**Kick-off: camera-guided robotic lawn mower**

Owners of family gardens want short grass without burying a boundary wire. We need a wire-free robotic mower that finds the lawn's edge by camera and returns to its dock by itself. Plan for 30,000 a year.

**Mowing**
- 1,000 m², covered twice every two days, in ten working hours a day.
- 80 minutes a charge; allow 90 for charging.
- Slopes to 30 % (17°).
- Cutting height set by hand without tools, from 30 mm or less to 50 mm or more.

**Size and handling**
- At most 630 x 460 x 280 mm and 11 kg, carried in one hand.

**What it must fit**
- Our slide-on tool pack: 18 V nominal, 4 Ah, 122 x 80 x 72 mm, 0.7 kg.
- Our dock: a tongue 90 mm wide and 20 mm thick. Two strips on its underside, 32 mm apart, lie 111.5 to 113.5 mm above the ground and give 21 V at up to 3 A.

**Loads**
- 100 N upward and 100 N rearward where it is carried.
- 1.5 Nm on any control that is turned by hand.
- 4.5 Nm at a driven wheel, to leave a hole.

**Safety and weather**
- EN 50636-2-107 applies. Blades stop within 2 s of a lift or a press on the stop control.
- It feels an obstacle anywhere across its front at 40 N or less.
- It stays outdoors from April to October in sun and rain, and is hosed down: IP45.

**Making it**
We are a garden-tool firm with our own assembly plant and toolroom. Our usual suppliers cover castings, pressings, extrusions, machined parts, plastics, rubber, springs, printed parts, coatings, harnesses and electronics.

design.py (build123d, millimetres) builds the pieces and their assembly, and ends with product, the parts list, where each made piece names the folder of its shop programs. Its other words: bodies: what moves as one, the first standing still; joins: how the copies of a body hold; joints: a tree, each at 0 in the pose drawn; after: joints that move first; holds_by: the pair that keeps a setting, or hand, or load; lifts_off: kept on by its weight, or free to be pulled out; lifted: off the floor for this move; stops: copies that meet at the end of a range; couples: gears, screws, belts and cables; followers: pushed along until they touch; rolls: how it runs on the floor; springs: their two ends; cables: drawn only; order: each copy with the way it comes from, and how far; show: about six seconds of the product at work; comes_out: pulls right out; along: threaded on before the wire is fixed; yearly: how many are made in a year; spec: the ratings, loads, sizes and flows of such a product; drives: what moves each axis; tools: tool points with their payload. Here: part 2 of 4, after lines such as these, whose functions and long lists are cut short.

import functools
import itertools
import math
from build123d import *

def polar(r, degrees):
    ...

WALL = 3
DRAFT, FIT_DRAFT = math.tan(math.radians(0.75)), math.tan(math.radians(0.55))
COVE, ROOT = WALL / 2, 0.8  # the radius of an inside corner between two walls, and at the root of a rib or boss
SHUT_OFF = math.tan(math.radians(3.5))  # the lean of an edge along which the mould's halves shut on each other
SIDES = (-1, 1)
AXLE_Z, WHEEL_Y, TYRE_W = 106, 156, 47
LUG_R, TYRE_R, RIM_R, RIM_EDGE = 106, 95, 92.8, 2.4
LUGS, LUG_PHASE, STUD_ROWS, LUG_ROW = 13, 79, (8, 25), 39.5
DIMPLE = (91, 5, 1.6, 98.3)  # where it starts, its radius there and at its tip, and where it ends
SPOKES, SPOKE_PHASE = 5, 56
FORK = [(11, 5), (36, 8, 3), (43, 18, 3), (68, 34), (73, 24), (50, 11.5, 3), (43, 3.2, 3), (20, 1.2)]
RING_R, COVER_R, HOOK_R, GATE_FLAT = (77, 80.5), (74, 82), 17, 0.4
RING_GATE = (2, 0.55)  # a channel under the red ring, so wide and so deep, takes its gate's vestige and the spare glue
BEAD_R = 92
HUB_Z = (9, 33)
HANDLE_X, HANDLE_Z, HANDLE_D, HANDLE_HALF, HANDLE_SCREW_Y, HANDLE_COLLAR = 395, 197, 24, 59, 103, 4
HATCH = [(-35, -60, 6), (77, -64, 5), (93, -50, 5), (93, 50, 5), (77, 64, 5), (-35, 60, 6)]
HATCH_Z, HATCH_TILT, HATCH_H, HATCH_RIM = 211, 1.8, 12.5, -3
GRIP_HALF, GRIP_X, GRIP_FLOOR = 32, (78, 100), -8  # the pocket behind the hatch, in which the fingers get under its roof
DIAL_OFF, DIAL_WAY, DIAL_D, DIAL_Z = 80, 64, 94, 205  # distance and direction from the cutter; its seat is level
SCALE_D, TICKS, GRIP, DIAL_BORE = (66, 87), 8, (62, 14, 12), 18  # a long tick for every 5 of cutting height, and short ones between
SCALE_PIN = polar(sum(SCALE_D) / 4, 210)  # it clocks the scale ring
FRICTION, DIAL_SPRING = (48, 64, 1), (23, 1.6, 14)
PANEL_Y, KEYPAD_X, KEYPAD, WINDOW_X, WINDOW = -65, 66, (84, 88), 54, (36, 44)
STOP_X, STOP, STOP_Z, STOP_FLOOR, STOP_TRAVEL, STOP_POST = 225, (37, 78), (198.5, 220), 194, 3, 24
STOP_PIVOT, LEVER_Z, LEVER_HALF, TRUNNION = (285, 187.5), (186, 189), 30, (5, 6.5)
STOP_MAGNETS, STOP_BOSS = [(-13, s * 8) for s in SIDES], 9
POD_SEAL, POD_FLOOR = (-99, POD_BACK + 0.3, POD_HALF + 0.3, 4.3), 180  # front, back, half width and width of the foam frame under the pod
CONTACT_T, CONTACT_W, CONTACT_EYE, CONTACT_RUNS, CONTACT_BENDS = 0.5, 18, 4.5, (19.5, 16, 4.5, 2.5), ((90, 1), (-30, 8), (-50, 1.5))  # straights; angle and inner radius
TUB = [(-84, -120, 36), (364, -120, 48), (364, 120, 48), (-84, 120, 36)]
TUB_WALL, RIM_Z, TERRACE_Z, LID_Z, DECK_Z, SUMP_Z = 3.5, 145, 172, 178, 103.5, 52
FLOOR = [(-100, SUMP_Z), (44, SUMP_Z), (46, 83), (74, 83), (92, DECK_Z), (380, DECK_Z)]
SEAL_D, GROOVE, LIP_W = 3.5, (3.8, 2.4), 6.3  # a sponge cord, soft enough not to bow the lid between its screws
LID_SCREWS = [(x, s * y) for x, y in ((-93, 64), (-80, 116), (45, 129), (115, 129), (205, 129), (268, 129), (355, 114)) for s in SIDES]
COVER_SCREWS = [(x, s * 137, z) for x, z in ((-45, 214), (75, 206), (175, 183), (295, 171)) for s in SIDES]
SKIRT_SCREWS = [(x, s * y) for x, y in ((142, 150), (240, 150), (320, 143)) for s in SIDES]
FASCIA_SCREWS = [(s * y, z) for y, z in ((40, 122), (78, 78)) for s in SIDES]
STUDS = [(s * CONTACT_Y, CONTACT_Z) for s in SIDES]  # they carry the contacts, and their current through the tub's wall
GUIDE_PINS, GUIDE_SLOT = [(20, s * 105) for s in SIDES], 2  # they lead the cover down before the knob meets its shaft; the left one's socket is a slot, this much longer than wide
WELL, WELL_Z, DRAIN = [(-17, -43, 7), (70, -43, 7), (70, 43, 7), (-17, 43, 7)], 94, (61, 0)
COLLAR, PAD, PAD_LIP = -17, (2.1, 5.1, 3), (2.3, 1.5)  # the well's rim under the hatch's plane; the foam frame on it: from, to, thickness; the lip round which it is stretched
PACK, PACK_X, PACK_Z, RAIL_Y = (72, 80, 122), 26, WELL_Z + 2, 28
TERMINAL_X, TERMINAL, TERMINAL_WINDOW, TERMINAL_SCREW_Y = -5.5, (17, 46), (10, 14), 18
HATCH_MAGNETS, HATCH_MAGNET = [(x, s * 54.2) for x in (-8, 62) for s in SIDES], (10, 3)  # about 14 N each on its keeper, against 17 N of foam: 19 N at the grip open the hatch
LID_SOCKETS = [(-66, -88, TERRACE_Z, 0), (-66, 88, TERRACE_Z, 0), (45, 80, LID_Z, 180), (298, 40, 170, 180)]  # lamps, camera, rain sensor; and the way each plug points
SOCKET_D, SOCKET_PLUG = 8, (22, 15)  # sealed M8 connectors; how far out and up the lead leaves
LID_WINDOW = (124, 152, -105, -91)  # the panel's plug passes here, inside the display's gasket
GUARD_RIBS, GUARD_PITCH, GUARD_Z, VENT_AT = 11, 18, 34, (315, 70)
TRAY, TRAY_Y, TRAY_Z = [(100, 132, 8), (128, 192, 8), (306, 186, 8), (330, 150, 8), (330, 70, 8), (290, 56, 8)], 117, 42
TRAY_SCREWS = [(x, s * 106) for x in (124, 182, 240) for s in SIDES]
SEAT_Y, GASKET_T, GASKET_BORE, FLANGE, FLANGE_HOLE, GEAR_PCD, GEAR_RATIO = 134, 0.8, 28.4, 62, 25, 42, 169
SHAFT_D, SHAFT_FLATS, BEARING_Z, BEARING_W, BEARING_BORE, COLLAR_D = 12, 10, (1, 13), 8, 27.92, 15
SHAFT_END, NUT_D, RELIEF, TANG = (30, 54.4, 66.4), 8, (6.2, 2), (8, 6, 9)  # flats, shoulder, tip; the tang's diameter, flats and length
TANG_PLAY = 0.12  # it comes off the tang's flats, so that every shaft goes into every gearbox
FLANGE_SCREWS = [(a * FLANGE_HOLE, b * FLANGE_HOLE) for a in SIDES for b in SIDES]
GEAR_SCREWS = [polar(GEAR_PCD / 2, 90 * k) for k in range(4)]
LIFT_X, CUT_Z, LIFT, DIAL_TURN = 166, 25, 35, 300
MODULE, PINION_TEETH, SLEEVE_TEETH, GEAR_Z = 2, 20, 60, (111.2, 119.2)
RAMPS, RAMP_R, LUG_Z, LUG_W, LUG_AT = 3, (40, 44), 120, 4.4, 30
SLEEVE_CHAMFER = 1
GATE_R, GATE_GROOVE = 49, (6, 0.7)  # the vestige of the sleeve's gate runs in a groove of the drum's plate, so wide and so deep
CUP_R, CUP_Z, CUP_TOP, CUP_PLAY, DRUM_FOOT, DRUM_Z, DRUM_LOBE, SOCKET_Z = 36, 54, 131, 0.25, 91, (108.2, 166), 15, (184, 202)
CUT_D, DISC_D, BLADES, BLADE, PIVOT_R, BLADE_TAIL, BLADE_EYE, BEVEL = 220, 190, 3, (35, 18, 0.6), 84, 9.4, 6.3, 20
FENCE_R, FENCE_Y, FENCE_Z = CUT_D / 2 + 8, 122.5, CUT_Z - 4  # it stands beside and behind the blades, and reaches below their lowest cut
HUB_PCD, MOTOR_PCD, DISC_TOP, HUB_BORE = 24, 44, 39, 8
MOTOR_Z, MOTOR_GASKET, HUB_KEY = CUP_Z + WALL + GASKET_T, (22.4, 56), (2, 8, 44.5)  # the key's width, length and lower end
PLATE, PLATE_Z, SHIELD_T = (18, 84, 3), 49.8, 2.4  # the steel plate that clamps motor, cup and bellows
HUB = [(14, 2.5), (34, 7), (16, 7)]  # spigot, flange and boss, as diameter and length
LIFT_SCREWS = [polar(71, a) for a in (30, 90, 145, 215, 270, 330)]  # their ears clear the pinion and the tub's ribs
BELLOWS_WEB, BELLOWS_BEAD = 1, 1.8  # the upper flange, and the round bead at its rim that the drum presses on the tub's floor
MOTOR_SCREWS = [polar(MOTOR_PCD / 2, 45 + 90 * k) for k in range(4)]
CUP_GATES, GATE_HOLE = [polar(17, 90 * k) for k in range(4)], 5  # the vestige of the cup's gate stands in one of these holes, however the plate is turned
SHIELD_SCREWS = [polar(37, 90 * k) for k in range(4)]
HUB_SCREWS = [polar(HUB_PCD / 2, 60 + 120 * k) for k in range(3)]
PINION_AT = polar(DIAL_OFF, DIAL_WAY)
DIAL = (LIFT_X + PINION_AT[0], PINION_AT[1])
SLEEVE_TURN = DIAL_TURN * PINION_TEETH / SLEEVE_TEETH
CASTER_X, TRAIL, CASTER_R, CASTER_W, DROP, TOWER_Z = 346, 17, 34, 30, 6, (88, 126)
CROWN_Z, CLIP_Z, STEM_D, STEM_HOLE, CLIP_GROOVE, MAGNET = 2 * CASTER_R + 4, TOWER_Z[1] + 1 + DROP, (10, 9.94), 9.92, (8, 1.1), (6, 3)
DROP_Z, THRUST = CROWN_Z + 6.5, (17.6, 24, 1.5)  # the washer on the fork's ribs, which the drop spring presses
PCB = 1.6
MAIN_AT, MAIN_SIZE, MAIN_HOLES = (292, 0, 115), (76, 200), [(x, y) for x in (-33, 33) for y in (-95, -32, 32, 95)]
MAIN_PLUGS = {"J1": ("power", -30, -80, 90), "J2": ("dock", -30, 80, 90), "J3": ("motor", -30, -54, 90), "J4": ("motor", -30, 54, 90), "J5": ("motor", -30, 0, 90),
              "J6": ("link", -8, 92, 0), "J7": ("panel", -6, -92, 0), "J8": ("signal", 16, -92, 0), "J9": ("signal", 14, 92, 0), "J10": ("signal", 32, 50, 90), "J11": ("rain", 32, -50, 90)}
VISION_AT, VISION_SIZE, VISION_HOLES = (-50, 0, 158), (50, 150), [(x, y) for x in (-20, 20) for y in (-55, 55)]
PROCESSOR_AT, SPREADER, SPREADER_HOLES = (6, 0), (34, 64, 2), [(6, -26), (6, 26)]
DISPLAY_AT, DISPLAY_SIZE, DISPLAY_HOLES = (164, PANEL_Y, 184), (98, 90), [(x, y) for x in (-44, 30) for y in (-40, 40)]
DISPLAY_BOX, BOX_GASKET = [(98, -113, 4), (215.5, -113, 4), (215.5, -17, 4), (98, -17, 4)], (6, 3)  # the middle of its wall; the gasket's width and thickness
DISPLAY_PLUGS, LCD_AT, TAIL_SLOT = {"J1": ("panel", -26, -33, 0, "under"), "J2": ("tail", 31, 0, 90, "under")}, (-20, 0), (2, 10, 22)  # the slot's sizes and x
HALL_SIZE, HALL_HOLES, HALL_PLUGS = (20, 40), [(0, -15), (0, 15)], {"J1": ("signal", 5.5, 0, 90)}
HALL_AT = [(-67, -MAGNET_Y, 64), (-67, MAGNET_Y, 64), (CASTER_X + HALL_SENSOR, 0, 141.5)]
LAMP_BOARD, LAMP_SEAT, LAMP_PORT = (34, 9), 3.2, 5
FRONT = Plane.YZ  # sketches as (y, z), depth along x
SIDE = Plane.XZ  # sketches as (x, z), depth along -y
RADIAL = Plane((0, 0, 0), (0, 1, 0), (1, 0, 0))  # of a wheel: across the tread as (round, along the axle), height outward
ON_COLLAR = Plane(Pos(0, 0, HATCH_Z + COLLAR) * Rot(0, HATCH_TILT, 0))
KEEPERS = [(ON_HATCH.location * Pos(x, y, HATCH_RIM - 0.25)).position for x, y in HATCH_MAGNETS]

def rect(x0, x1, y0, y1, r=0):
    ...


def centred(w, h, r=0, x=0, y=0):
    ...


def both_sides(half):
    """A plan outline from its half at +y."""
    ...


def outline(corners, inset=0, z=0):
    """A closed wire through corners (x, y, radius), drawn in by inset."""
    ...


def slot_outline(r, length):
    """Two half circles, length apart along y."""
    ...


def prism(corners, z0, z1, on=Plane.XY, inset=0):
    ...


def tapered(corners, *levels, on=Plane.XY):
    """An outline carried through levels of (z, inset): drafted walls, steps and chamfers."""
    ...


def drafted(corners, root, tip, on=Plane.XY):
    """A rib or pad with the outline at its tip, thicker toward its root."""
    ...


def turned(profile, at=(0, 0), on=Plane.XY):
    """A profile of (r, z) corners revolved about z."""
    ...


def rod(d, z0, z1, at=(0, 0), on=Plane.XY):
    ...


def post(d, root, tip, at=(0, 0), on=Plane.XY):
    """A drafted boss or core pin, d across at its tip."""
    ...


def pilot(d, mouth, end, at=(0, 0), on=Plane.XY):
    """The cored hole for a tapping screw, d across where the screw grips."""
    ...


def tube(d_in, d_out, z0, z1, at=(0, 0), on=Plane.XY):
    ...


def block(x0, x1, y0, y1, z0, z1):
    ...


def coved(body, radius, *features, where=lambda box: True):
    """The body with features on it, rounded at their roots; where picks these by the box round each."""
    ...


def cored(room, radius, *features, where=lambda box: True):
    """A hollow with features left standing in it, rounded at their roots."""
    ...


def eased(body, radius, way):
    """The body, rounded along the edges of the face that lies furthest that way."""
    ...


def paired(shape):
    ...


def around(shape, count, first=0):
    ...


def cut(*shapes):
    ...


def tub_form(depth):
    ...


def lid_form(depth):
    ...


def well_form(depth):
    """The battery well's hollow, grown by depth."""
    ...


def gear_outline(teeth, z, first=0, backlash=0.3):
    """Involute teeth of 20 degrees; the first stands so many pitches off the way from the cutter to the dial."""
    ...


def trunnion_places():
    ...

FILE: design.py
def make_pod_gasket():
    front, back, half, width = POD_SEAL
    with BuildPart() as gasket:
        with BuildSketch():
            with Locations(((front + back) / 2, 0)):
                RectangleRounded(back - front, 2 * half, 1)
                RectangleRounded(back - front - 2 * width, 2 * (half - width), 2, mode=Mode.SUBTRACT)
        extrude(amount=3)
    return gasket.part


def hatch_grip():
    return tapered(rect(GRIP_X[0] + 2, GRIP_X[1] + 10, -GRIP_HALF, GRIP_HALF, 3), (HATCH_RIM - 1, 0), (HATCH_H - 2.5, 1))


def make_hatch():
    d, seat, middle = HATCH_MAGNET[0], HATCH_RIM + HATCH_MAGNET[1], sum(PAD[:2]) / 2
    foot = COLLAR + PAD[2] - 1
    with BuildPart() as shell:
        add(tapered(HATCH, (HATCH_RIM, -0.1), (1, 0), (HATCH_H, 10.5)))
        levels = [outline(HATCH, 2.3, HATCH_RIM - 1), outline(HATCH, 2.5, 0), outline([(x, y, 13.4) for x, y, _ in HATCH], 11.4, HATCH_H - 2.5)]
        room = eased(Solid.make_loft(levels, ruled=True), COVE, (0, 0, 1))
        cut(room)
    with BuildPart() as hatch:
        # The inner skirt shuts the well on its foam frame
        skirt = tapered(WELL, (foot, -middle - 0.7), (HATCH_H - 2, -middle - 1)).cut(tapered(WELL, (foot, 0.7 - middle), (HATCH_H - 2, 1 - middle)))
        add(coved(shell.part.solid(), ROOT, Pos(polar(-COLLAR, HATCH_TILT)[1], 0) * skirt))
        add([post(d + 2.6, HATCH_H, HATCH_RIM, p).cut(post(d - 2, HATCH_RIM, HATCH_H, p)).intersect(room).solid() for p in HATCH_MAGNETS])
        cut(hatch_grip())
        add([drafted(centred(4, 2.4, 0, x, math.copysign(WELL[2][1] + middle + 1.5, y)), HATCH_H - 2, HATCH_RIM) for x, y in HATCH_MAGNETS])
        cut(*[post(d + 0.1, HATCH_RIM, seat, p) for p in HATCH_MAGNETS], block(-19, -18.2, -47, 47, HATCH_H - 0.4, HATCH_H + 1))
    return hatch.part


def make_hatch_pad():
    with BuildPart() as pad:
        with BuildSketch():
            add(Face(outline(WELL, -PAD[1])))
            add(Face(outline(WELL, -PAD[0])), mode=Mode.SUBTRACT)
        extrude(amount=PAD[2])
    return pad.part


def make_terminal_gasket():
    with BuildPart() as gasket:
        with BuildSketch():
            RectangleRounded(*TERMINAL, 1)
            RectangleRounded(*TERMINAL_WINDOW, 1, mode=Mode.SUBTRACT)
            with Locations(*[(0, s * TERMINAL_SCREW_Y) for s in SIDES]):
                Circle(1.5, mode=Mode.SUBTRACT)
        extrude(amount=1)
    return gasket.part


def make_display_gasket():
    width, t = BOX_GASKET
    with BuildPart() as gasket:
        with BuildSketch():
            add(Face(outline(DISPLAY_BOX, -width / 2)))
            add(Face(outline(DISPLAY_BOX, width / 2)), mode=Mode.SUBTRACT)
        extrude(amount=t)
    return gasket.part


def knob_socket(play):
    """The flatted, slightly tapered end of the pinion's shaft. The knob slides on it, and has room above it."""
    low, high = SOCKET_Z[0] - 1, SOCKET_Z[1] + 10 * play
    return post(11 + 2 * play, low, high).intersect(drafted(rect(-8, 8, -4 - play, 8), low, high)).solid()


def socket_lead(small, large):
    """A cone with the shaft's flat, which leads shaft and knob together: each end is (z, growth)."""
    (z0, a), (z1, b) = small, large
    return turned([(0, z0), (5.5 + a, z0), (5.5 + b, z1), (0, z1)]).intersect(tapered(rect(-8, 8, -4, 8), (z0, -a), (z1, -b))).solid()


def make_knob():
    length, width, height = GRIP
    bar = centred(length, width, 5)
    with BuildPart() as knob:
        disc = turned([(0, DIAL_Z), (SCALE_D[0] / 2 - 0.4, DIAL_Z), (SCALE_D[0] / 2 - 0.5, DIAL_Z + 2.4, 0.8), (0, DIAL_Z + 2.4)])
        grip = tapered(bar, (DIAL_Z + 2, 0), (DIAL_Z + height - 1, 0.6), (DIAL_Z + height, 1.6))
        add(coved(disc, ROOT, grip))
        cut(eased(tapered(bar, (DIAL_Z - 1, 2.2), (DIAL_Z + height - 2.4, 2.9)), COVE, (0, 0, 1)).cut(post(16.6, DIAL_Z + height, DIAL_Z - 1)))
        add(post(16, DIAL_Z + 1, SOCKET_Z[0]))
        cut(knob_socket(0.1), socket_lead((SOCKET_Z[0] + 2, 0.2), (SOCKET_Z[0], 1.3)), post(7.4, SOCKET_Z[1] - 1, DIAL_Z + height - 2.6), prism([(-25, 0), (-19, -2.5), (-19, 2.5)], DIAL_Z + height - 0.4, 230))
    return knob.part


def make_friction_ring():
    inner, outer, t = FRICTION
    with BuildPart() as ring:
        with BuildSketch():
            Circle(outer / 2)
            Circle(inner / 2, mode=Mode.SUBTRACT)
        extrude(amount=t)
    return ring.part


def make_scale_ring():
    inner, outer = (d / 2 for d in SCALE_D)
    with BuildPart() as ring:
        add(turned([(inner, 0), (outer, 0), (outer - 0.2, 2.4, 0.6), (inner + 0.1, 2.4)]))
        with BuildSketch(Plane.XY.offset(2.4)):
            with PolarLocations((inner + outer) / 2, TICKS, 180 - DIAL_TURN, DIAL_TURN, endpoint=True):
                Rectangle(5, 1.2)
            pitch = DIAL_TURN / (TICKS - 1)
            with PolarLocations((inner + outer) / 2, TICKS - 1, 180 - DIAL_TURN + pitch / 2, DIAL_TURN - pitch, endpoint=True):
                Rectangle(3, 0.8)
        extrude(amount=-0.4, mode=Mode.SUBTRACT)
        add(post(2.5, 0.5, -1.5, SCALE_PIN))
    return ring.part


def make_stop_button():
    (low, high), plan, seat = STOP_Z, centred(*STOP, 7), STOP_FLOOR + STOP_TRAVEL
    posts = [(0, s * STOP_POST) for s in SIDES]
    with BuildPart() as button:
        add(tapered(plan, (low, 0), (high - 4, 0.4), (high, 3.8)))
        cut(eased(tapered(plan, (low - 1, 2.2), (high - 2.4, 2.7)), 4, (0, 0, 1)))
        bosses = [post(7.3, high - 2, LEVER_Z[1], p) for p in posts] + [post(STOP_BOSS, high - 2, seat, p) for p in STOP_MAGNETS]
        add([boss.intersect(tapered(plan, (LEVER_Z[0], 0.5), (high - 4.5, 0.5), (high - 1, 3.8))).solid() for boss in bosses])
        cut(*[pilot(3.1, LEVER_Z[1], high - 3, p) for p in posts], *[hole for p in STOP_MAGNETS for hole in (rod(MAGNET[0] + 0.1, 190, seat + MAGNET[1], p), post(5, 199, high - 3.6, p))])
    return button.part


def make_stop_lever():
    """Its own origin lies under the button's middle. Crossed ribs keep it from twisting."""
    (low, high), (d, length), back, half = LEVER_Z, TRUNNION, STOP_PIVOT[0] - STOP_X, LEVER_HALF
    plan, depth = rect(-6, back + 4, -half, half, 2), 3.5
    with BuildPart() as lever:
        add(tapered(plan, (low - depth, 0.1), (STOP_PIVOT[1], 0), (high, 0.03)))
        brace = drafted(centred(2 * half * math.sqrt(2), 1.6), low, low - depth - 1)
        cut(tapered(plan, (low - depth, 1.6), (low, 1.7)).cut(*[Pos(back - half + 4, 0) * Rot(0, 0, s * 45) * brace for s in SIDES]))
        for s in SIDES:
            tip = half + length
            add(turned([(0, s * (half - 1)), (d / 2, s * (half - 1)), (d / 2, s * (tip - 0.5)), (d / 2 - 0.5, s * tip), (0, s * tip)], (back, STOP_PIVOT[1]), SIDE))
            cut(rod(4.3, low, high, (0, s * STOP_POST)))
    return lever.part


def make_window():
    with BuildPart() as window:
        with BuildSketch():
            RectangleRounded(*WINDOW, 2)
        extrude(amount=1)
    return window.part


def make_handle_tube():
    with BuildPart() as handle:
        with BuildSketch():
            Circle(HANDLE_D / 2)
            Circle(HANDLE_D / 2 - 2, mode=Mode.SUBTRACT)
        extrude(amount=HANDLE_HALF, both=True)
    return handle.part


def make_handle_end():
    r, hole = HANDLE_D / 2, HANDLE_SCREW_Y - HANDLE_HALF
    with BuildPart() as end:
        sleeve = turned([(0, 0), (7.4, 0, ROOT), (7.6, -14), (9.4, -14), (9.8, -13), (9.97, 0), (r + 1, 0), (r + 0.95, HANDLE_COLLAR), (r + 0.45, HANDLE_COLLAR), (r + 0.05, 36),
                         (r - 2, 36), (r - 2.5, 2.5, 1.2), (0, 2.5)])
        blade = tapered(rect(-r, r, -1.5, 1.5), (2, -0.55), (hole, 0), (hole + 7, 0.09))
        add(coved(sleeve, ROOT, blade.intersect(prism([(1.5 - r, 2), (r - 1.5, 2), (r - 1.5, 35), (6.5, hole + 6, 5), (-6.5, hole + 6, 5), (1.5 - r, 35)], -3, 3, SIDE)).solid()))
        cut(rod(4.3, -5, 5, (0, hole), SIDE))
    return end.part


def contact_line():
    """The middle line of a charging contact, from the top of its tab: points, with the middle of each bend between its ends."""
    at, way, runs = Vector(CONTACT_T / 2, 0, 0), Vector(0, 0, -1), []
    for run, (angle, radius) in zip(CONTACT_RUNS, (*CONTACT_BENDS, (0, 0))):
        runs.append([at, at + way * run])
        at += way * run
        if angle:
            centre = at + way.rotate(Axis.Y, math.copysign(90, angle)) * (radius + CONTACT_T / 2)
            runs.append([centre + (at - centre).rotate(Axis.Y, angle * k / 2) for k in range(3)])
            at, way = runs[-1][-1], way.rotate(Axis.Y, angle)
    return runs


def make_contact():
    """A leaf of 4 N a mm, which the dock's tongue presses down by up to 2.5."""
    with BuildPart() as contact:
        with BuildLine() as middle:
            for run in contact_line():
                Line(*run) if len(run) == 2 else ThreePointArc(*run)
        with BuildSketch(Plane.XY):
            with Locations((CONTACT_T / 2, 0)):
                Rectangle(CONTACT_T, CONTACT_W)
        sweep(path=middle.wire())
        cut(rod(4.2, -1, 2, (0, -CONTACT_EYE), FRONT))
    return contact.part


# ---------------------------------------------------------------- Wheels

def wheel_seat(play, z0, z1):
    return rod(SHAFT_D + 2 * play, z0, z1).intersect(block(-9, 9, -SHAFT_FLATS / 2 - play, SHAFT_FLATS / 2 + play, z0, z1)).solid()


RIM_OUTSIDE = [(85.3, 46.5), (85.4, 44.2, COVE), (RIM_R - 0.5, 44.2, WALL), (RIM_R, RIM_EDGE)]


def tyre_keys():
    return around(drafted(rect(RIM_R - 1.5, RIM_R + 0.4, -1.2, 1.2), RIM_EDGE, 40), LUGS, LUG_PHASE + 90 / LUGS)


def make_wheel():
    low, high = HUB_Z
    face = [(0, high), (26, high), (38, 22, 4), (58, 22, 4), (64, 39, 1.5), (COVER_R[1] + 0.2, 39, 1.2), (COVER_R[1] + 0.35, 46.5)]
    back = [(RIM_R - 3, RIM_EDGE), (RIM_R - 3.5, 41.2, COVE), (85.4, 41.2, COVE), (85.2, 36, WALL), (66.2, 36, COVE), (60, 19, 6), (37, 19, 6), (25, high - 3, COVE), (9.6, high - 3, COVE), (9.3, low), (0, low)]
    with BuildPart() as wheel:
        web = turned([(8, low + 2), (RIM_R - 2, 5), (RIM_R - 2, 42.5), (84, 42.5), (84, 37.5), (65, 37.5), (59, 20.5), (37.5, 20.5), (25.5, high - 1.5), (8, high - 1.5)])
        rib = drafted(rect(5, RIM_R, -0.8, 0.8), 43, 3).intersect(web).solid()
        add(coved(turned(face + RIM_OUTSIDE + back), ROOT, *around(rib, 2 * SPOKES, SPOKE_PHASE + 18)))
        add(tyre_keys())
        cut(wheel_seat(0.08, 0, 40), *around(block(HOOK_R - 1.6, HOOK_R + 1.8, -2.8, 2.8, high - 4, high + 1), SPOKES, SPOKE_PHASE + 36))
    return wheel.part


def tread_rows(profile, rows):
    """A cone at every pitch of each row; the rows are staggered."""
    return [copy for k, row in enumerate(rows) for copy in around(turned(profile, (0, row), RADIAL), LUGS, LUG_PHASE + k % 2 * 180 / LUGS)]


def tyre_tread():
    """Edge lugs and two rows of studs."""
    root = TYRE_R - 1.5
    stud = [(0, root), (7, root), (4.6, LUG_R, 0.8), (0, LUG_R)]
    lug = Solid.make_loft([RADIAL.location * outline([(-w, z, w - 0.6), (w, z, w - 0.6), (w, TYRE_W, 0.5), (-w, TYRE_W, 0.5)], 0, r) for w, z, r in ((7, 34, root), (4.6, 37, LUG_R - 0.1))], ruled=True)
    return around(lug, LUGS, LUG_PHASE) + tread_rows(stud, STUD_ROWS)


def tyre_dimples(grow=0):
    """A low cone under each stud and lug. The tread's slides pass over the cones of the core, even at 45 degrees."""
    root, foot, tip, top = DIMPLE
    return tread_rows([(0, root - grow), (foot + grow, root - grow), (tip + grow, top + grow, 0.6), (0, top + grow)], (*STUD_ROWS, LUG_ROW))


def make_tyre():
    """A band with studs. It is pulled over the rim's keys until its bead drops behind the rim."""
    with BuildPart() as tyre:
        add(turned(RIM_OUTSIDE + [(RIM_R - 0.8, RIM_EDGE), (RIM_R - 0.1, 0), (TYRE_R, 0, 1), (TYRE_R, TYRE_W, 1), (87, TYRE_W), (87, 46.5)]))
        add(tyre_tread())
        cut(tube(2 * BEAD_R, 2 * BEAD_R + 1.6, TYRE_W - 0.4, TYRE_W))
        cut(*tyre_dimples(), *tyre_keys(), *around(block(RIM_R - 1.5, RIM_R + 0.9, -1.7, 1.7, 0, RIM_EDGE), LUGS, LUG_PHASE + 90 / LUGS))
    return tyre.part


def hook_window():
    barb = HUB_Z[1] - 3.1
    return tapered(rect(HOOK_R + 1.6, HOOK_R + 3.3, -2.6, 2.6), (barb, 0), (barb + 20, -20 * SHUT_OFF))


def make_wheel_cover():
    inner, outer = COVER_R
    with BuildPart() as cover:
        add(turned([(inner, 43), (outer - 2.1, 43), (outer - 2, 39), (outer - 1.1, 39), (outer - 0.1, 40), (outer, 43), (outer - 0.1, TYRE_W), (inner + 0.3, TYRE_W)]))
        add(turned([(0, 49), (12.5, 49), (14, 47.5), (24.5, 44), (24.6, 43), (24.5, 40), (0, 40)]))
        add(around(tapered(both_sides(FORK[::-1])[::-1], (43, 0), (TYRE_W, 0.4)), SPOKES, SPOKE_PHASE))
        cut(turned([(0, 46.6), (11, 46.6), (22.3, 42.2), (22.5, 39), (0, 39)]), tube(2 * RING_R[0], 2 * RING_R[1], 45.2, 48))
        cut(tube(sum(RING_R) - RING_GATE[0], sum(RING_R) + RING_GATE[0], 45.2 - RING_GATE[1], 46))
        barb = HUB_Z[1] - 3.1
        hook = prism([(HOOK_R - 1.1, 46), (HOOK_R + 0.1, barb - 3), (HOOK_R + 1.2, barb - 3), (HOOK_R + 2.4, barb - 0.6), (HOOK_R + 2.4, barb), (HOOK_R + 1.7, barb), (HOOK_R + 1.7, 46)], -4, 4, SIDE)
        add(around(hook.intersect(drafted(rect(10, 25, -2.4, 2.4), 46, barb - 3)).solid(), SPOKES, SPOKE_PHASE + 36))
        cut(*around(hook_window(), SPOKES, SPOKE_PHASE + 36))
        flat = outer - GATE_FLAT  # it keeps the gate's vestige off the wheel
        cut(prism([(flat - 0.1, 38), (flat, 43), (flat - 0.1, 48), (outer + 1, 48), (outer + 1, 38)], -15, 15, SIDE))
    return cover.part


def make_red_ring():
    inner, outer = RING_R
    with BuildPart() as ring:
        add(turned([(inner + 0.05, 0), (outer - 0.05, 0), (outer - 0.1, 2.2, 0.6), (inner + 0.1, 2.2, 0.6)]))
    return ring.part


# ---------------------------------------------------------------- Chassis

def on_board(at, points):
    return [(at[0] + x, at[1] + y) for x, y in points]


def fascia_seat(z):
    """Where the inside of the tub's front wall lies."""
    return TUB[0][0] + TUB_WALL + 2.2 * (RIM_Z + TUB_WALL - z) / (RIM_Z + TUB_WALL - 40)


def tub_ear(x, y, width):
    """A lug from the rim out to a screw: its plane has x pointing outward."""
    nearest = Vector(min(max(x, TUB[0][0] + TUB[0][2]), TUB[1][0] - TUB[1][2]), min(max(y, -(r := 120 - TUB[x > 0][2])), r))
    way = Vector(x, y) - nearest
    return Plane((x, y, 0), way, (0, 0, 1)), [(TUB[x > 0][2] - way.length, -width / 2), (width / 2, -width / 2, width / 2 - 0.1), (width / 2, width / 2, width / 2 - 0.1), (TUB[x > 0][2] - way.length, width / 2)]


def motor_seat():
    """The ribbed tube and four bosses that take the left wheel drive."""
    parts = [post(55.6, 117, SEAT_Y, (0, AXLE_Z), SIDE)] + [post(8, 117, SEAT_Y, (x, AXLE_Z + z), SIDE) for x, z in FLANGE_SCREWS]
    parts += [SIDE.location * Pos(0, AXLE_Z) * rib for rib in around(drafted(rect(26, 34, -1, 1), 117, SEAT_Y), 4, 45)]
    return parts[0].fuse(*parts[1:])

def make_tub():
    floor, sump = DECK_Z + TUB_WALL, SUMP_Z + TUB_WALL
    bosses = [(p, floor, MAIN_AT[2]) for p in on_board(MAIN_AT, MAIN_HOLES)] + [(p, sump if at[0] < 0 else floor, at[2]) for at in HALL_AT for p in on_board(at, HALL_HOLES)]
    lift_screws = on_board((LIFT_X, 0), LIFT_SCREWS)
    with BuildPart() as tub:
        rim = tapered(TUB, (RIM_Z - GROOVE[1] - WALL - 0.4, 1), (RIM_Z - GROOVE[1] - WALL, 0.1 - LIP_W), (RIM_Z, -LIP_W))
        fin = prism([(-72, SUMP_Z + 1), (-50, GUARD_Z, 8), (35, GUARD_Z, 4), (36.5, SUMP_Z + 1)], -130, 130, SIDE)
        fins = [fin.intersect(drafted(rect(-80, 60, y - 1, y + 1), SUMP_Z + 1, GUARD_Z - 1)).solid() for y in ((k - (GUARD_RIBS - 1) / 2) * GUARD_PITCH for k in range(GUARD_RIBS))]
        add(coved(coved(tub_form(0), COVE, rim), ROOT, *fins, *paired(motor_seat())))
        for x, y in LID_SCREWS:
            add(post(7.8, RIM_Z, RIM_Z - 14, (x, y)))
        for x, y in SKIRT_SCREWS:
            on, lug = tub_ear(x, y, 16)
            add(prism(lug, RIM_Z - WALL, RIM_Z, on))
            gusset = prism([(lug[0][0] - 2, RIM_Z - 1), (3, RIM_Z - 1), (3, RIM_Z - 4), (lug[0][0] - 2, RIM_Z - 22)], -9, 9, SIDE)
            add([on.location * gusset.intersect(drafted(rect(-40, 9, s * 6.6 - 0.8, s * 6.6 + 0.8), RIM_Z, RIM_Z - 23)).solid() for s in SIDES])
        cut(tub_form(TUB_WALL), prism(TUB, RIM_Z - GROOVE[1], 150, inset=-GROOVE[0]).cut(prism(TUB, 140, 151)))
        ribs = [drafted(rect(x - 0.9, x + 0.9, -116.5, 116.5), z - 1, z + 6) for x, z in ((-45, sump), (-10, sump), (25, sump), (98, floor), (246, floor))]
        ribs += [drafted(rect(-80, FLOOR[1][0] - 0.5, y - 0.9, y + 0.9), sump - 1, sump + 6) for y in (-92, 0, 92)] + [drafted(rect(-14, 14, s * 72 - 1, s * 72 + 1), sump - 1, AXLE_Z - 12) for s in SIDES]
        ribs += [drafted(web, floor - 1, TOWER_Z[1] - 10) for web in (centred(2, 150, 0, CASTER_X), rect(CASTER_X, TUB[1][0] - 3.5, -1, 1))]
        add(ribs + [post(6, root - 1, top, p) for p, root, top in bosses] + [post(8, floor - 1, DECK_Z + 13, p) for p in TRAY_SCREWS])
        add([turned([(0, 95), (4, 95), (4.15, DECK_Z + 1), (4.1, DRUM_Z[0]), (0, DRUM_Z[0])], p) for p in lift_screws])
        add(turned([(0, TOWER_Z[0]), (8.8, TOWER_Z[0]), (9, DECK_Z + 1), (8.75, TOWER_Z[1]), (0, TOWER_Z[1])], (CASTER_X, 0)))
        r = THRUST[1] / 2 + 0.6  # a skirt that keeps clippings from the stem and its spring
        add(turned([(r, DROP_Z + 1), (r + 1.8, DROP_Z + 1), (r + 2.1, DECK_Z + 1), (r - 0.3, DECK_Z + 1)], (CASTER_X, 0)))
        cut(rod(104, 100, 110, (LIFT_X, 0)), turned([(0, 80), (6, 80), (6, 96), (5.7, DECK_Z + 1), (6, 118), (6, 130), (0, 130)], (CASTER_X, 0)),
            *[pilot(2.3, top, max(root - 1.5, top - 20), p) for p, root, top in bosses], *[pilot(3.1, DRUM_Z[0], 96.6, p) for p in lift_screws],
            *[pilot(3.1, DECK_Z, DECK_Z + 11, p) for p in TRAY_SCREWS], *[pilot(3.1, RIM_Z, RIM_Z - 12, p) for p in LID_SCREWS], *[rod(4.3, RIM_Z - WALL, RIM_Z, p) for p in SKIRT_SCREWS],
            *[rod(4.3, -90, -76, p, FRONT) for p in FASCIA_SCREWS + STUDS], rod(10, 80, 90, DRAIN),
            *paired(post(49.6, SEAT_Y + 1, 113, (0, AXLE_Z), SIDE)), rod(36.4, -80, 80, (0, AXLE_Z), SIDE),
            *[hole for x, z in FLANGE_SCREWS for hole in paired(pilot(3.1, SEAT_Y, SEAT_Y - 13.5, (x, AXLE_Z + z), SIDE))])
    return tub.part


def lid_pilots():
    """A rib in each corner, whose tapered end finds the tub's wall."""
    ribs = []
    for (x, y, r), way in zip(TUB, (225, 315, 45, 135)):
        wall = r - TUB_WALL
        rib = prism([(wall - 7, 175), (wall - 5, RIM_Z - 7), (wall - 2, RIM_Z - 7), (wall - 0.3, RIM_Z - 2), (wall - 0.2, RIM_Z), (wall + 1, RIM_Z), (wall + 0.2, 175)], -3, 3, SIDE)
        ribs.append(Pos(x - math.copysign(r, x), y - math.copysign(r, y)) * Rot(0, 0, way) * rib.intersect(drafted(rect(0, r, -0.8, 0.8), 175, RIM_Z - 7)).solid())
    return [rib.intersect(lid_form(1).fuse(block(-100, 400, -130, 130, 130, RIM_Z + 2))).solid() for rib in ribs]


def guide_socket(at, d, *levels):
    """Round on the dial's side, which it centres; the other is drawn out across the mower, and only clocks the cover. Levels are (z, growth)."""
    if at[1] * DIAL[1] > 0:
        return turned([(0, levels[0][0]), *[(d / 2 + grow, z) for z, grow in levels], (0, levels[-1][0])], at)
    return Solid.make_loft([Pos(*at, z) * slot_outline(d / 2 + grow, GUIDE_SLOT) for z, grow in levels], ruled=True)


def make_lid():
    vision = on_board(VISION_AT, VISION_HOLES)
    terminal = [(TERMINAL_X, s * TERMINAL_SCREW_Y) for s in SIDES]
    with BuildPart() as lid:
        well = well_form(TUB_WALL).split(ON_COLLAR, Keep.BOTTOM)
        add(coved(lid_form(0), COVE, prism(TUB, RIM_Z, RIM_Z + WALL, inset=-LIP_W), well.split(Plane.XY.offset(LID_Z - 1), Keep.TOP)))
        for x, y in LID_SCREWS:
            on, lug = tub_ear(x, y, 10)
            add(prism(lug, RIM_Z, RIM_Z + WALL, on))
        for x, y, z in COVER_SCREWS:
            on, lug = tub_ear(x, y, 17)
            add([prism(lug, RIM_Z, RIM_Z + WALL, on), post(14.4, RIM_Z + 1, z, (x, y)), drafted(rect(lug[0][0] - 2.5, -6, -1, 1), RIM_Z + 1, min(z, 168), on)])
        ribs = [drafted(rect(x - 0.9, x + 0.9, -120, 120), LID_Z, LID_Z - 10) for x in (88, 122, 258)]
        cut(cored(lid_form(TUB_WALL), COVE, well).cut(*ribs, *[post(6, LID_Z, VISION_AT[2], p) for p in vision]))
        add(lid_pilots())
        add([well, prism(WELL, -1, PAD_LIP[1], ON_COLLAR, -PAD_LIP[0])])
        add([post(11.4, LID_Z - 1, p.Z, (p.X, p.Y)) for p in KEEPERS] + [post(22, LID_Z - 1, 183, DIAL)] + [post(6, WELL_Z - 1, WELL_Z - 9, p) for p in terminal])
        add([drafted(centred(4, 5, 0, p.X, math.copysign(WELL[2][1] + 5, p.Y)), LID_Z - 1, HATCH_Z + COLLAR - 4) for p in KEEPERS])
        add([guide_socket(p, 11.6, (LID_Z - 1, 0.35), (203, 0)) for p in GUIDE_PINS] + [post(7.8, WELL_Z - 1, FLOOR[2][1] - 1, DRAIN), tapered(rect(*LID_WINDOW, 2), (LID_Z - 1, -2.1), (LID_Z + 3, -2))])
        add([drafted(centred(10, 2.2, 0, *p), 169, STOP_PIVOT[1] - TRUNNION[0] / 2 - 0.3).cut(lid_form(1)) for p in trunnion_places()])
        x0, x1 = PACK_X - PACK[0] / 2, PACK_X + PACK[0] / 2
        guides = [drafted(rect(x - 0.9, x + 0.9, s * (PACK[1] / 2 + 1), s * 46), WELL_Z - 1, WELL_Z + 50) for x in (10, 45) for s in SIDES]
        guides += [drafted(rect(x1 + 1, 73, y - 0.9, y + 0.9), WELL_Z - 1, WELL_Z + 50) for y in (-20, 20)]
        rails = [drafted([(-19, s * (RAIL_Y + 3)), (x0 + 6, s * (RAIL_Y + 3)), (x0 + 6, s * (RAIL_Y - 3)), (x0 + 4, s * (RAIL_Y - 3)), (x0 + 4, s * (RAIL_Y + 1)), (-19, s * (RAIL_Y + 1))], WELL_Z - 1, WELL_Z + 60) for s in SIDES]
        seats = [drafted(rect(x0 + 18, x1 - 4, s * 30 - 1, s * 30 + 1), WELL_Z - 1, PACK_Z) for s in SIDES] + [prism(centred(*TERMINAL, 1, TERMINAL_X), WELL_Z - 1, PACK_Z - GASKET_T)]
        cut(cored(well_form(0), ROOT, *guides, *rails).cut(*seats))
        cut(*[guide_socket(p, 7.8, (LID_Z, 0), (202, 0.25), (203, 1)) for p in GUIDE_PINS], post(5, WELL_Z + 1, FLOOR[2][1] - 2, DRAIN), drafted(rect(*LID_WINDOW, 2), LID_Z + 4, LID_Z - 4))
        cut(*[post(9.4, RIM_Z - 1, z - WALL, (x, y)) for x, y, z in COVER_SCREWS], rod(17.4, LID_Z + 1, 190, DIAL), *[Pos(p) * turned([(0, 0), (4.8, 0), (1.8, -3), (0, -3)]) for p in KEEPERS])
        cut(*[rod(4.3, z - 5, z, (x, y)) for x, y, z in COVER_SCREWS], *[rod(4.3, RIM_Z, RIM_Z + WALL, p) for p in LID_SCREWS], rod(13.6, 170, 190, DIAL),
            rod(5, 160, LID_Z, VENT_AT), *[rod(SOCKET_D + 0.3, z - TUB_WALL, z, (x, y)) for x, y, z, _ in LID_SOCKETS], *[pilot(2.3, VISION_AT[2], TERRACE_Z - 3, p) for p in vision], *[pilot(4, p.Z, LID_Z + 1, (p.X, p.Y)) for p in KEEPERS],
            *[pilot(2.3, PACK_Z, WELL_Z - 7.5, p) for p in terminal], drafted(centred(*TERMINAL_WINDOW, 1, TERMINAL_X), PACK_Z, WELL_Z - 5))
    return lid.part


def tray_section(depth):
    """All that lies more than depth under the tray's top side."""
    return prism(both_sides([(DECK_Z, TRAY_Y + 3, 7), (TRAY_Z, TRAY_Y + 7, 4), (TRAY_Z, 230, 0), (0, 230, 0)]), 60, 400, Plane((0, 0, 0), (0, 0, 1), (1, 0, 0)), depth)


def fence():
    """Three sides of an octagon behind the blades and a fin at each side. Grass passes its slots, a finger doesn't."""
    corner = FENCE_R * math.tan(math.radians(22.5))
    plan = both_sides([(LIFT_X + FENCE_R, corner, 10), (LIFT_X + FENCE_R + corner - FENCE_Y, FENCE_Y, 10), (60, FENCE_Y, 0)])
    wall = tapered(plan, (FENCE_Z, -1), (DECK_Z, -1.85)).cut(tapered(plan, (FENCE_Z, 1), (DECK_Z, 1.85)))
    return wall.intersect(tray_section(1.5)).solid()


def fence_openings():
    """Its slanted front, and its slots."""
    front = TRAY[0][0] + 3
    lead_in = prism([(0, 0), (front + 40, 0), (front, TRAY_Z - 2), (front, 120), (0, 120)], -140, 140, SIDE)
    slots = [tapered(rect(LIFT_X, 300, y - 3.5, y + 3.5), (FENCE_Z, -0.5), (FENCE_Z + 24, 0)) for y in ((k - (GUARD_RIBS - 1) / 2) * GUARD_PITCH for k in range(GUARD_RIBS))]
    return [lead_in.intersect(tray_section(WALL)).solid(), *slots]


def make_under_tray():
    """It shuts the skirt from below, and carries the fence round the blades."""
    with BuildPart() as tray:
        add(coved(tray_section(0).cut(tray_section(WALL)).solid(), ROOT, fence(), where=lambda box: box.max.X > TRAY[0][0]))
        add(tapered(both_sides(TRAY[::-1]), (FENCE_Z - 1, -0.8), (DECK_Z + 1, 3)), mode=Mode.INTERSECT)
        cut(*fence_openings())
        cut(prism(rect(70, LIFT_X + 79, -79, 79, 60), 90, 110), *[rod(4.3, 90, 110, p) for p in TRAY_SCREWS])
        cut(*[rod(11, TRAY_Z - WALL, TRAY_Z, p[:2]) for p in COVER_SCREWS + SKIRT_SCREWS if p[0] > TRAY[0][0]])  # for the screwdriver
    return tray.part


# ---------------------------------------------------------------- Wheel drive

def make_drive_flange():
    with BuildPart() as flange:
        add([tapered(centred(FLANGE, FLANGE, 6), (0, 0), (3.5, 0.1)), turned([(0, 3), (17.4, 3), (17.2, 22), (15.2, 24), (15, 29), (0, 29)])])
        add(around(prism([(16, 3), (29, 3), (29, 5), (16, 18)], -4, 4, SIDE).intersect(drafted(rect(15, 30, -0.9, 0.9), 3, 19)).solid(), 4, 45))
        cut(turned([(0, 0), (14.4, 0), (BEARING_BORE / 2, 0.6), (BEARING_BORE / 2, 21), (11.6, 21), (11.6, 23), (12, 23), (12, 28.4), (12.4, 29), (0, 29)]),
            *[rod(4.3, 0, 4, p) for p in FLANGE_SCREWS], *[rod(3.4, 0, 4, p) for p in GEAR_SCREWS])
    return flange.part


def make_flange_gasket():
    with BuildPart() as gasket:
        with BuildSketch():
            RectangleRounded(FLANGE, FLANGE, 6)
            Circle(GASKET_BORE / 2, mode=Mode.SUBTRACT)
            with Locations(*FLANGE_SCREWS):
                Circle(2.25, mode=Mode.SUBTRACT)
            with Locations(*GEAR_SCREWS):
                Circle(1.7, mode=Mode.SUBTRACT)
        extrude(amount=1)
    return gasket.part


def drive_socket(play, z0, z1):
    d, flats, _ = TANG
    return rod(d + 2 * play, z0, z1).intersect(block(-d, d, -flats / 2 - play, flats / 2 + play, z0, z1)).solid()


def make_wheel_shaft():
    r, (flat, shoulder, end), (tang, flats, length), collar = SHAFT_D / 2, SHAFT_END, TANG, BEARING_Z[0] + BEARING_W
    profile = [(0, -length), (tang / 2 - 0.5, -length), (tang / 2, 0.5 - length), (tang / 2, 0), (r - 0.5, 0), (r, 0.5), (r, collar), (COLLAR_D / 2, collar), (COLLAR_D / 2, BEARING_Z[1]),
               (r, BEARING_Z[1]), (r, shoulder - 0.5), (r - 0.5, shoulder), (RELIEF[0] / 2, shoulder), (RELIEF[0] / 2, shoulder + RELIEF[1]), (NUT_D / 2, shoulder + RELIEF[1]),
               (NUT_D / 2, end - 1), (NUT_D / 2 - 1, end), (0, end)]
    with BuildPart() as shaft:
        add(turned(profile))
        for s in SIDES:
            cut(block(-9, 9, s * SHAFT_FLATS / 2, s * 9, flat, shoulder + 1), block(-9, 9, s * (flats - TANG_PLAY) / 2, s * 9, -length - 1, -1))
    return shaft.part


# ---------------------------------------------------------------- Lift and cutter

def lift_plan(r, lobe, ear, z0, z1):
    """A round plate with a lobe at the pinion and an ear at each screw."""
    arms = [(DIAL_WAY, DIAL_OFF, lobe)] + [(math.degrees(math.atan2(y, x)), math.hypot(x, y), ear) for x, y in LIFT_SCREWS]
    return rod(2 * r, z0, z1).fuse(*[Rot(0, 0, a) * prism([(r - 12, -w), (far + w, -w, w - 0.1), (far + w, w, w - 0.1), (r - 12, w)], z0, z1) for a, far, w in arms])


def guide_r(z):
    """The cup's radius at the lowest cut. The drum's bore has the same draft, so they lie together over their whole length."""
    return CUP_R + (z - CUP_TOP) * FIT_DRAFT


def make_guide_drum():
    low, high = DRUM_Z
    with BuildPart() as drum:
        add(lift_plan(63, DRUM_LOBE, 7, low, GEAR_Z[0]))
        add([turned([(0, DRUM_FOOT), (39.2, DRUM_FOOT), (39.5, low, COVE), (45, low), (45, GEAR_Z[0]), (RAMP_R[0] - 0.3, GEAR_Z[0], 1.2), (RAMP_R[0] - 0.3, GEAR_Z[0] + 3), (39.2, high), (0, high)]),
             post(7.8, low + 1, low + 16, PINION_AT)])
        half, floor = GATE_GROOVE[0] / 2, GEAR_Z[0] - GATE_GROOVE[1]
        cut(turned([(GATE_R - half - 1, GEAR_Z[0]), (GATE_R - half, floor), (GATE_R + half, floor), (GATE_R + half + 1, GEAR_Z[0])]))
        slot = tapered(rect(30, 45, -LUG_W / 2, LUG_W / 2), (LUG_Z - 4, -0.2), (high, -0.7))
        cut(turned([(0, DRUM_FOOT), (guide_r(DRUM_FOOT) + CUP_PLAY, DRUM_FOOT), (guide_r(high - 1) + CUP_PLAY, high - 1), (CUP_R + 1.2, high), (0, high)]), *around(slot, RAMPS, LUG_AT), *[rod(4.3, low, low + 4, p) for p in LIFT_SCREWS], post(3.4, low, low + 13.5, PINION_AT))
    return drum.part


def make_lift_sleeve():
    """A ring gear whose crown is a three-start ramp; the ends of each ramp stop the dial."""
    (low, high), (inner, outer), top = GEAR_Z, RAMP_R, LUG_Z + LIFT + 4
    lug = math.degrees(math.asin(LUG_W / 2 / inner))
    foot = LUG_Z - LUG_W / 2 * math.hypot(1, LIFT / math.radians(SLEEVE_TURN) / inner)
    stations = [-lug + (SLEEVE_TURN + 2 * lug) * k / 12 for k in range(13)]

    def section(a, z):
        lean = (z - low) * DRAFT * 0.75
        return Wire.make_polygon([(*polar(inner, -a), low + 1), (*polar(outer, -a), low + 1), (*polar(outer - lean, -a), z), (*polar(inner + lean, -a), z)])

    start, end = stations[0], stations[-1]
    horn = Solid.make_loft([Wire.make_polygon([(*polar(r, -a), z) for r, a in ((r0, a0), (r1, a0), (r1, a1), (r0, a1))])
                            for z, r0, r1, a0, a1 in ((low + 1, inner + 0.2, outer + 0.5, end - 0.9, start + 360 / RAMPS + 0.1), (top, inner + 0.65, outer, end + 0.1, start + 360 / RAMPS - 0.8))])
    with BuildPart() as sleeve:
        extrude(gear_outline(SLEEVE_TEETH, low), high - low, (0, 0, 1))
        web = low + WALL
        cut(turned([(0, web + 1.6), (outer - 0.25, web + 1.6), (outer - 0.2, web, COVE), (54.4, web, COVE), (54.6, high), (0, high)]), rod(2 * inner - 0.2, low, high))
        cut(rod(1.6, high - 0.5, high, polar(57, DIAL_WAY)))  # timing mark
        add(around(Solid.make_loft([section(a, foot + LIFT * a / SLEEVE_TURN) for a in stations]), RAMPS, LUG_AT))
        add(around(horn, RAMPS, LUG_AT))
        cut(turned([(0, low), (inner - 0.1 + SLEEVE_CHAMFER, low), (inner - 0.1, low + SLEEVE_CHAMFER), (0, low + SLEEVE_CHAMFER)]))  # it clears the root of the drum
    return sleeve.part


def make_pinion():
    low, high = GEAR_Z
    with BuildPart() as pinion:
        extrude(gear_outline(PINION_TEETH, low, 0.5), high - low, (0, 0, 1))
        cut(turned([(7.4, low + 3), (14.2, low + 3), (14.4, high), (7.3, high)]))
        cut(rod(1.6, high - 0.5, high, polar(-16, DIAL_WAY)))  # timing mark: it faces the sleeve's at the lowest cut
        add([turned([(0, high - 1), (7.25, high - 1), (6.6, SOCKET_Z[0] - 1.4), (6.2, SOCKET_Z[0] - 0.8), (0, SOCKET_Z[0] - 0.8)])])
        add(knob_socket(0).intersect(socket_lead((SOCKET_Z[1], -1), (SOCKET_Z[1] - 2, 0.1)).fuse(rod(14, SOCKET_Z[0] - 2, SOCKET_Z[1] - 2))).solid())
        cut(turned([(0, low), (4.15, low), (4.05, low + 14), (3.4, 180), (2.2, 184), (2, 199), (0, 199)]))
    return pinion.part


def make_gear_cover():
    low = GEAR_Z[1] + 0.4
    with BuildPart() as cover:
        add(lift_plan(65, 24, 7.5, low, low + 2.5))
        add([post(13, low + 1, GEAR_Z[0], p) for p in LIFT_SCREWS])
        cut(rod(94, low, low + 3), rod(14.9, low, low + 3, PINION_AT), *[post(8.6, low + 3, GEAR_Z[0] + 2.5, p) for p in LIFT_SCREWS], *[rod(4.3, 110, 120, p) for p in LIFT_SCREWS])
    return cover.part


def make_motor_cup():
    top, r, seat = CUP_TOP, LUG_W / 2, PLATE_Z + PLATE[2]
    with BuildPart() as cup:
        add(turned([(11, seat), (28, seat), (28.2, CUP_Z), (guide_r(CUP_Z), CUP_Z, 2), (CUP_R, top), (CUP_R - 2.6, top), (CUP_R - 3.4, CUP_Z + WALL, 1), (11, CUP_Z + WALL)]))
        lug = prism([(0.03 - r, LUG_Z - r, r - 0.1), (r - 0.03, LUG_Z - r, r - 0.1), (r + 0.1, top), (-r - 0.1, top)], CUP_R - 1.5, RAMP_R[1] + 1, FRONT)
        add(around(lug.intersect(drafted(rect(30, RAMP_R[1], -4, 4), top, LUG_Z - LUG_W)).solid(), RAMPS, LUG_AT))
        cut(*[rod(4.5, seat, CUP_Z + WALL, p) for p in MOTOR_SCREWS])
    return cup.part


def make_motor_plate():
    inner, outer, t = PLATE
    with BuildPart() as plate:
        with BuildSketch():
            Circle(outer / 2)
            for places, d in (([(0, 0)], inner), (MOTOR_SCREWS, 4.5), (SHIELD_SCREWS, 4), (CUP_GATES, GATE_HOLE)):
                with Locations(*places):
                    Circle(d / 2, mode=Mode.SUBTRACT)
        extrude(amount=t)
    return plate.part


def make_motor_gasket():
    with BuildPart() as gasket:
        with BuildSketch():
            Circle(MOTOR_GASKET[1] / 2)
            Circle(MOTOR_GASKET[0] / 2, mode=Mode.SUBTRACT)
            with Locations(*MOTOR_SCREWS):
                Circle(2.25, mode=Mode.SUBTRACT)
        extrude(amount=1)
    return gasket.part


def bellows_line():
    """From the motor plate's clamp to the drum's, as (r, z)."""
    low, high = CUP_Z - 0.6, DECK_Z + TUB_WALL + 0.6
    return [(29, low)] + [((41.5, 49)[k % 2], low + (high - low) * k / 7) for k in range(8)] + [(58, high)]


def make_bellows():
    line = bellows_line()
    shifts = [(0, 0.75), (-0.45, 0.75)] + [(-0.85, 0)] * 6 + [(-1.2, BELLOWS_WEB / 2), (0, BELLOWS_WEB / 2)]
    inside, outside = ([(r + s * dr, z + s * dz) for (r, z), (dr, dz) in zip(line, shifts)] for s in (1, -1))
    with BuildPart() as bellows:
        add(turned(inside + outside[::-1]))
        with Locations((0, 0, line[-1][1])):
            Torus(line[-1][0] - BELLOWS_WEB / 2, BELLOWS_BEAD / 2)
    return bellows.part


def make_shield():
    z, t = PLATE_Z, SHIELD_T
    top = [(27.5, z), (68, z, 10), (111, 41, 4), (112, 36)]
    under = [(109.4, 36), (108.8, 38.8, 1.5), (67.8, z - t, 8), (27.5, z - t)]
    with BuildPart() as shield:
        add(turned(top + under))
        cut(*[rod(4.5, z - t, z, p) for p in SHIELD_SCREWS])
    return shield.part


def make_hub():
    """An end screw draws it against the shaft's shoulder; a key of 2 x 2 (DIN 6885) drives it."""
    (spigot, flange, boss), bore = (d / 2 for d, _ in HUB), HUB_BORE / 2
    low, z, back, top = DISC_TOP - HUB[0][1], DISC_TOP, DISC_TOP + HUB[1][1], DISC_TOP + HUB[1][1] + HUB[2][1]
    with BuildPart() as hub:
        add(turned([(bore, low), (spigot - 0.5, low), (spigot, low + 0.5), (spigot, z), (flange - 0.5, z), (flange, z + 0.5), (flange, back - 0.5), (flange - 0.5, back), (boss, back),
                    (boss, top - 0.5), (boss - 0.5, top), (bore + 0.4, top), (bore, top - 0.4)]))
        cut(*[rod(4, z, back, p) for p in HUB_SCREWS], block(0, bore + 1.1, -HUB_KEY[0] / 2, HUB_KEY[0] / 2, low, top))
    return hub.part


def make_disc():
    r, low, bore = DISC_D / 2, CUT_Z + 2.2, HUB[0][0] / 2 + 0.1
    pivots = [polar(PIVOT_R, 360 * k / BLADES) for k in range(BLADES)]
    with BuildPart() as disc:
        add(turned([(bore, DISC_TOP), (30, DISC_TOP, 8), (70, low + 3, 8), (r - 2.6, low + 3), (r - 2.5, low + 6), (r - 0.1, low + 6), (r, low), (69.6, low, 10), (29.6, DISC_TOP - 3, 6), (bore, DISC_TOP - 3)]))
        add([turned([(0, CUT_Z + 1), (5.3, CUT_Z + 1), (5.5, low), (5.3, CUT_Z + 10.5), (0, CUT_Z + 10.5)], p) for p in pivots])
        cut(*[rod(5, CUT_Z, CUT_Z + 8.5, p) for p in pivots], *[rod(4.5, 30, 45, p) for p in HUB_SCREWS])
    return disc.part


def make_blade():
    length, width, t = BLADE
    bevel = t / math.tan(math.radians(BEVEL))
    with BuildPart() as blade:
        with BuildSketch(FRONT.offset(-BLADE_TAIL)):
            Polygon((-width / 2, 0), (width / 2, 0), (width / 2 - bevel, t), (bevel - width / 2, t), align=None)
        extrude(amount=length)
        Hole(BLADE_EYE / 2)
    return blade.part


# ---------------------------------------------------------------- Caster

def make_caster_fork():
    crown, gap = CROWN_Z, CASTER_W / 2 + 2
    with BuildPart() as fork:
        add(tapered(rect(-12, TRAIL + 11, -gap - 4, gap + 4, 2), (crown, 0), (crown + 3.5, 0.1)))
        side = prism([(-11, crown + 1), (TRAIL - 6, CASTER_R - 8, 7), (TRAIL + 8, CASTER_R - 8, 7), (TRAIL + 10, crown + 1)], -30, 30, SIDE)
        add([side.intersect(drafted(rect(-20, 40, s * (gap + 0.7), s * (gap + 3.2)), crown + 1, CASTER_R - 9)).solid() for s in SIDES])
        add(post(17, crown + 1, TOWER_Z[0] - 1))
        add([drafted(rect(7, far, -1.2, 1.2), crown + 2, DROP_Z).rotate(Axis.Z, a) for a, far in ((0, 26), (90, 19), (180, 11.5), (270, 19))])
        cut(rod(STEM_HOLE, crown, 90), rod(8.1, -30, 30, (TRAIL, CASTER_R), SIDE))
    return fork.part


def make_caster_stem():
    """Its seat in the fork is knurled."""
    (seat, r), groove, pocket, top = (d / 2 for d in STEM_D), CLIP_GROOVE[0] / 2, MAGNET[0] / 2 + 0.05, CLIP_Z + 5
    with BuildPart() as stem:
        add(turned([(0, CROWN_Z), (seat - 0.5, CROWN_Z), (seat, CROWN_Z + 0.5), (seat, TOWER_Z[0] - 1), (r, TOWER_Z[0] - 1), (r, CLIP_Z), (groove, CLIP_Z), (groove, CLIP_Z + CLIP_GROOVE[1]),
                    (r, CLIP_Z + CLIP_GROOVE[1]), (r, top - 0.5), (r - 0.5, top), (pocket + 0.3, top), (pocket, top - 0.3), (pocket, top - MAGNET[1]), (0, top - MAGNET[1])]))
    return stem.part


def make_spring(outside, wire, length):
    with BuildPart() as spring:
        add(tube(outside - 2 * wire, outside, 0, length))
    return spring.part


def make_caster_wheel():
    r, w = CASTER_R, CASTER_W / 2
    half = [(4.2, 0), (4.35, w + 2), (6.8, w + 2), (7.1, 1.5), (r - 4.2, 1.5), (r - 4, w), (r - 2.2, w, 0.8), (r - 0.4, 9, 12)]
    with BuildPart() as wheel:
        add(turned(half + [(r, 0)] + [(p[0], -p[1], *p[2:]) for p in half[:0:-1]]))
        add(around(tapered(rect(6, r - 2.5, -0.8, 0.8), (-9, 0), (0, -0.15), (9, 0)), 6))
    return wheel.part


# ---------------------------------------------------------------- Boards

def bare_board(size, holes, pins=()):
    with BuildPart() as board:
        with BuildSketch():
            RectangleRounded(*size, 2)
            for places, d in ((holes, 3.2), (pins, 1.7)):
                if places:
                    with Locations(*places):
                        Circle(d / 2, mode=Mode.SUBTRACT)
        extrude(amount=PCB)
    return board.part


def make_main_board():
    return bare_board(MAIN_SIZE, MAIN_HOLES, [(x, y + 3.96 * k) for kind, x, y, _ in MAIN_PLUGS.values() for k in {"power": (-1, 0, 1), "dock": (-0.5, 0.5)}.get(kind, ())])


def make_vision_board():
    return bare_board(VISION_SIZE, VISION_HOLES + SPREADER_HOLES)


def make_display_board():
    width, length, x = TAIL_SLOT
    with BuildPart() as board:
        add(bare_board(DISPLAY_SIZE, DISPLAY_HOLES))
        with BuildSketch():
            with Locations((x, 0)):
                SlotOverall(length, width, rotation=90)
        extrude(amount=PCB, mode=Mode.SUBTRACT)
    return board.part


def make_hall_board():
    return bare_board(HALL_SIZE, HALL_HOLES)


def make_lamp_board():
    return bare_board(LAMP_BOARD, [])


def make_heat_spreader():
    with BuildPart() as spreader:
        with BuildSketch():
            RectangleRounded(*SPREADER[:2], 3)
            with Locations(*[(0, y) for _, y in SPREADER_HOLES]):
                Circle(1.7, mode=Mode.SUBTRACT)
        extrude(amount=SPREADER[2])
    return spreader.part


# ---------------------------------------------------------------- Bought parts, to their catalogue sizes

def lathed(*profiles):
    with BuildPart() as part:
        add([turned(profile) for profile in profiles])
    return part.part


def make_ring(d_in, d_out, height):
    return lathed(rect(d_in / 2, d_out / 2, 0, height))


def make_screw(d, length, head, height, point=0):
    """A pan head screw with a cross recess; a tapping screw has a point."""
    tip = [(0, -length), (0.1 * d, -length), (d / 2, 0.8 * d - length)] if point else [(0, -length), (0.38 * d, -length), (d / 2, 0.12 * d - length)]
    with BuildPart() as screw:
        add(turned(tip + [(d / 2, 0), (head / 2, 0), (head / 2, 0.5 * height), (0.32 * head, height), (0, height)]))
        cut(*around(block(-0.26 * head, 0.26 * head, -0.06 * head, 0.06 * head, 0.45 * height, height + 1), 4)[:2])
    return screw.part


def make_keeper():
    """A countersunk screw of magnetic steel; turning it sets the gap to its magnet."""
    with BuildPart() as screw:
        add(turned([(0, 0), (4.8, 0), (2.5, -2.3), (2.5, -12), (0.5, -16), (0, -16)]))
        cut(*around(block(-2.2, 2.2, -0.5, 0.5, -2, 1), 4)[:2])
    return screw.part


def make_lug(d):
    """A crimped ring terminal for a stud of d; its barrel lies along x."""
    with BuildPart() as lug:
        add([rod(2 * d, 0, 0.8), block(0, d + 4, -1.3, 1.3, 0, 0.8), rod(3, d + 2, d + 8, (0, 1.5), FRONT)])
        cut(rod(d + 0.2, 0, 0.8))
    return lug.part


def make_lead_plug():
    """An angled plug with its coupling nut; it stands on the socket's nut."""
    reach, height = SOCKET_PLUG
    with BuildPart() as plug:
        add([turned([(SOCKET_D / 2, 3), (5.2, 3), (5.2, 10), (4.6, 10), (4.6, height + 4.6, 2), (0, height + 4.6), (0, 8.5), (SOCKET_D / 2, 8.5)]),
             turned([(0, 0), (4.2, 0), (4.2, reach - 9), (2.6, reach), (0, reach)], (0, height), FRONT)])
    return plug.part


def make_nut(d, flats, height, collar=0):
    with BuildPart() as nut:
        with BuildSketch():
            RegularPolygon(flats / 2, 6, major_radius=False)
        extrude(amount=height)
        if collar:
            add(turned([(0, height), (0.47 * flats, height), (0.4 * flats, height + collar), (0, height + collar)]))
        Hole(d / 2, 20)
    return nut.part


def make_e_clip(groove, outside, t):
    with BuildPart() as clip:
        add(tube(groove, outside, 0, t))
        cut(block(0, outside, -0.42 * groove, 0.42 * groove, 0, t))
    return clip.part


def make_o_ring(bore, cord):
    with BuildPart() as ring:
        Torus((bore + cord) / 2, cord / 2)
    return ring.part


def make_lid_seal():
    with BuildPart() as seal:
        path = outline(TUB, -GROOVE[0] / 2)
        with BuildSketch(Plane(path @ 0, z_dir=path % 0)):
            Circle(SEAL_D / 2)
        sweep(path=path)
    return seal.part


def make_gearmotor_case():
    spigot = BEARING_Z[0] + GASKET_T
    with BuildPart() as case:
        add(turned([(11.7, spigot), (13.95, spigot), (13.95, 0), (24.5, 0), (24.5, -7), (18, -7), (18, -82), (0, -82), (0, -78), (17, -78), (17, -44), (3, -44), (3, -41), (15, -41), (15, -1), (11.7, -1)]))
        cut(*[rod(3, -7, 0, p) for p in GEAR_SCREWS])
    return case.part


def make_gearmotor_carrier():
    """The gearbox's case holds it lengthwise; the wheel shaft's tang slips between its two flats."""
    with BuildPart() as carrier:
        add(turned([(0, -1.5), (14.9, -1.5), (14.9, -40), (4.6, -40), (4.6, -13), (0, -13)]))
        cut(drive_socket(0.02, -9.5, 0))
    return carrier.part


def make_gearmotor_rotor():
    return lathed([(0, -28), (4.5, -28), (4.5, -39), (2.95, -39), (2.95, -48), (8, -48), (8, -74), (2, -74), (2, -77.9), (0, -77.9)])


def make_gearmotor_stator():
    return lathed(rect(8.4, 17, -75, -47, 0))
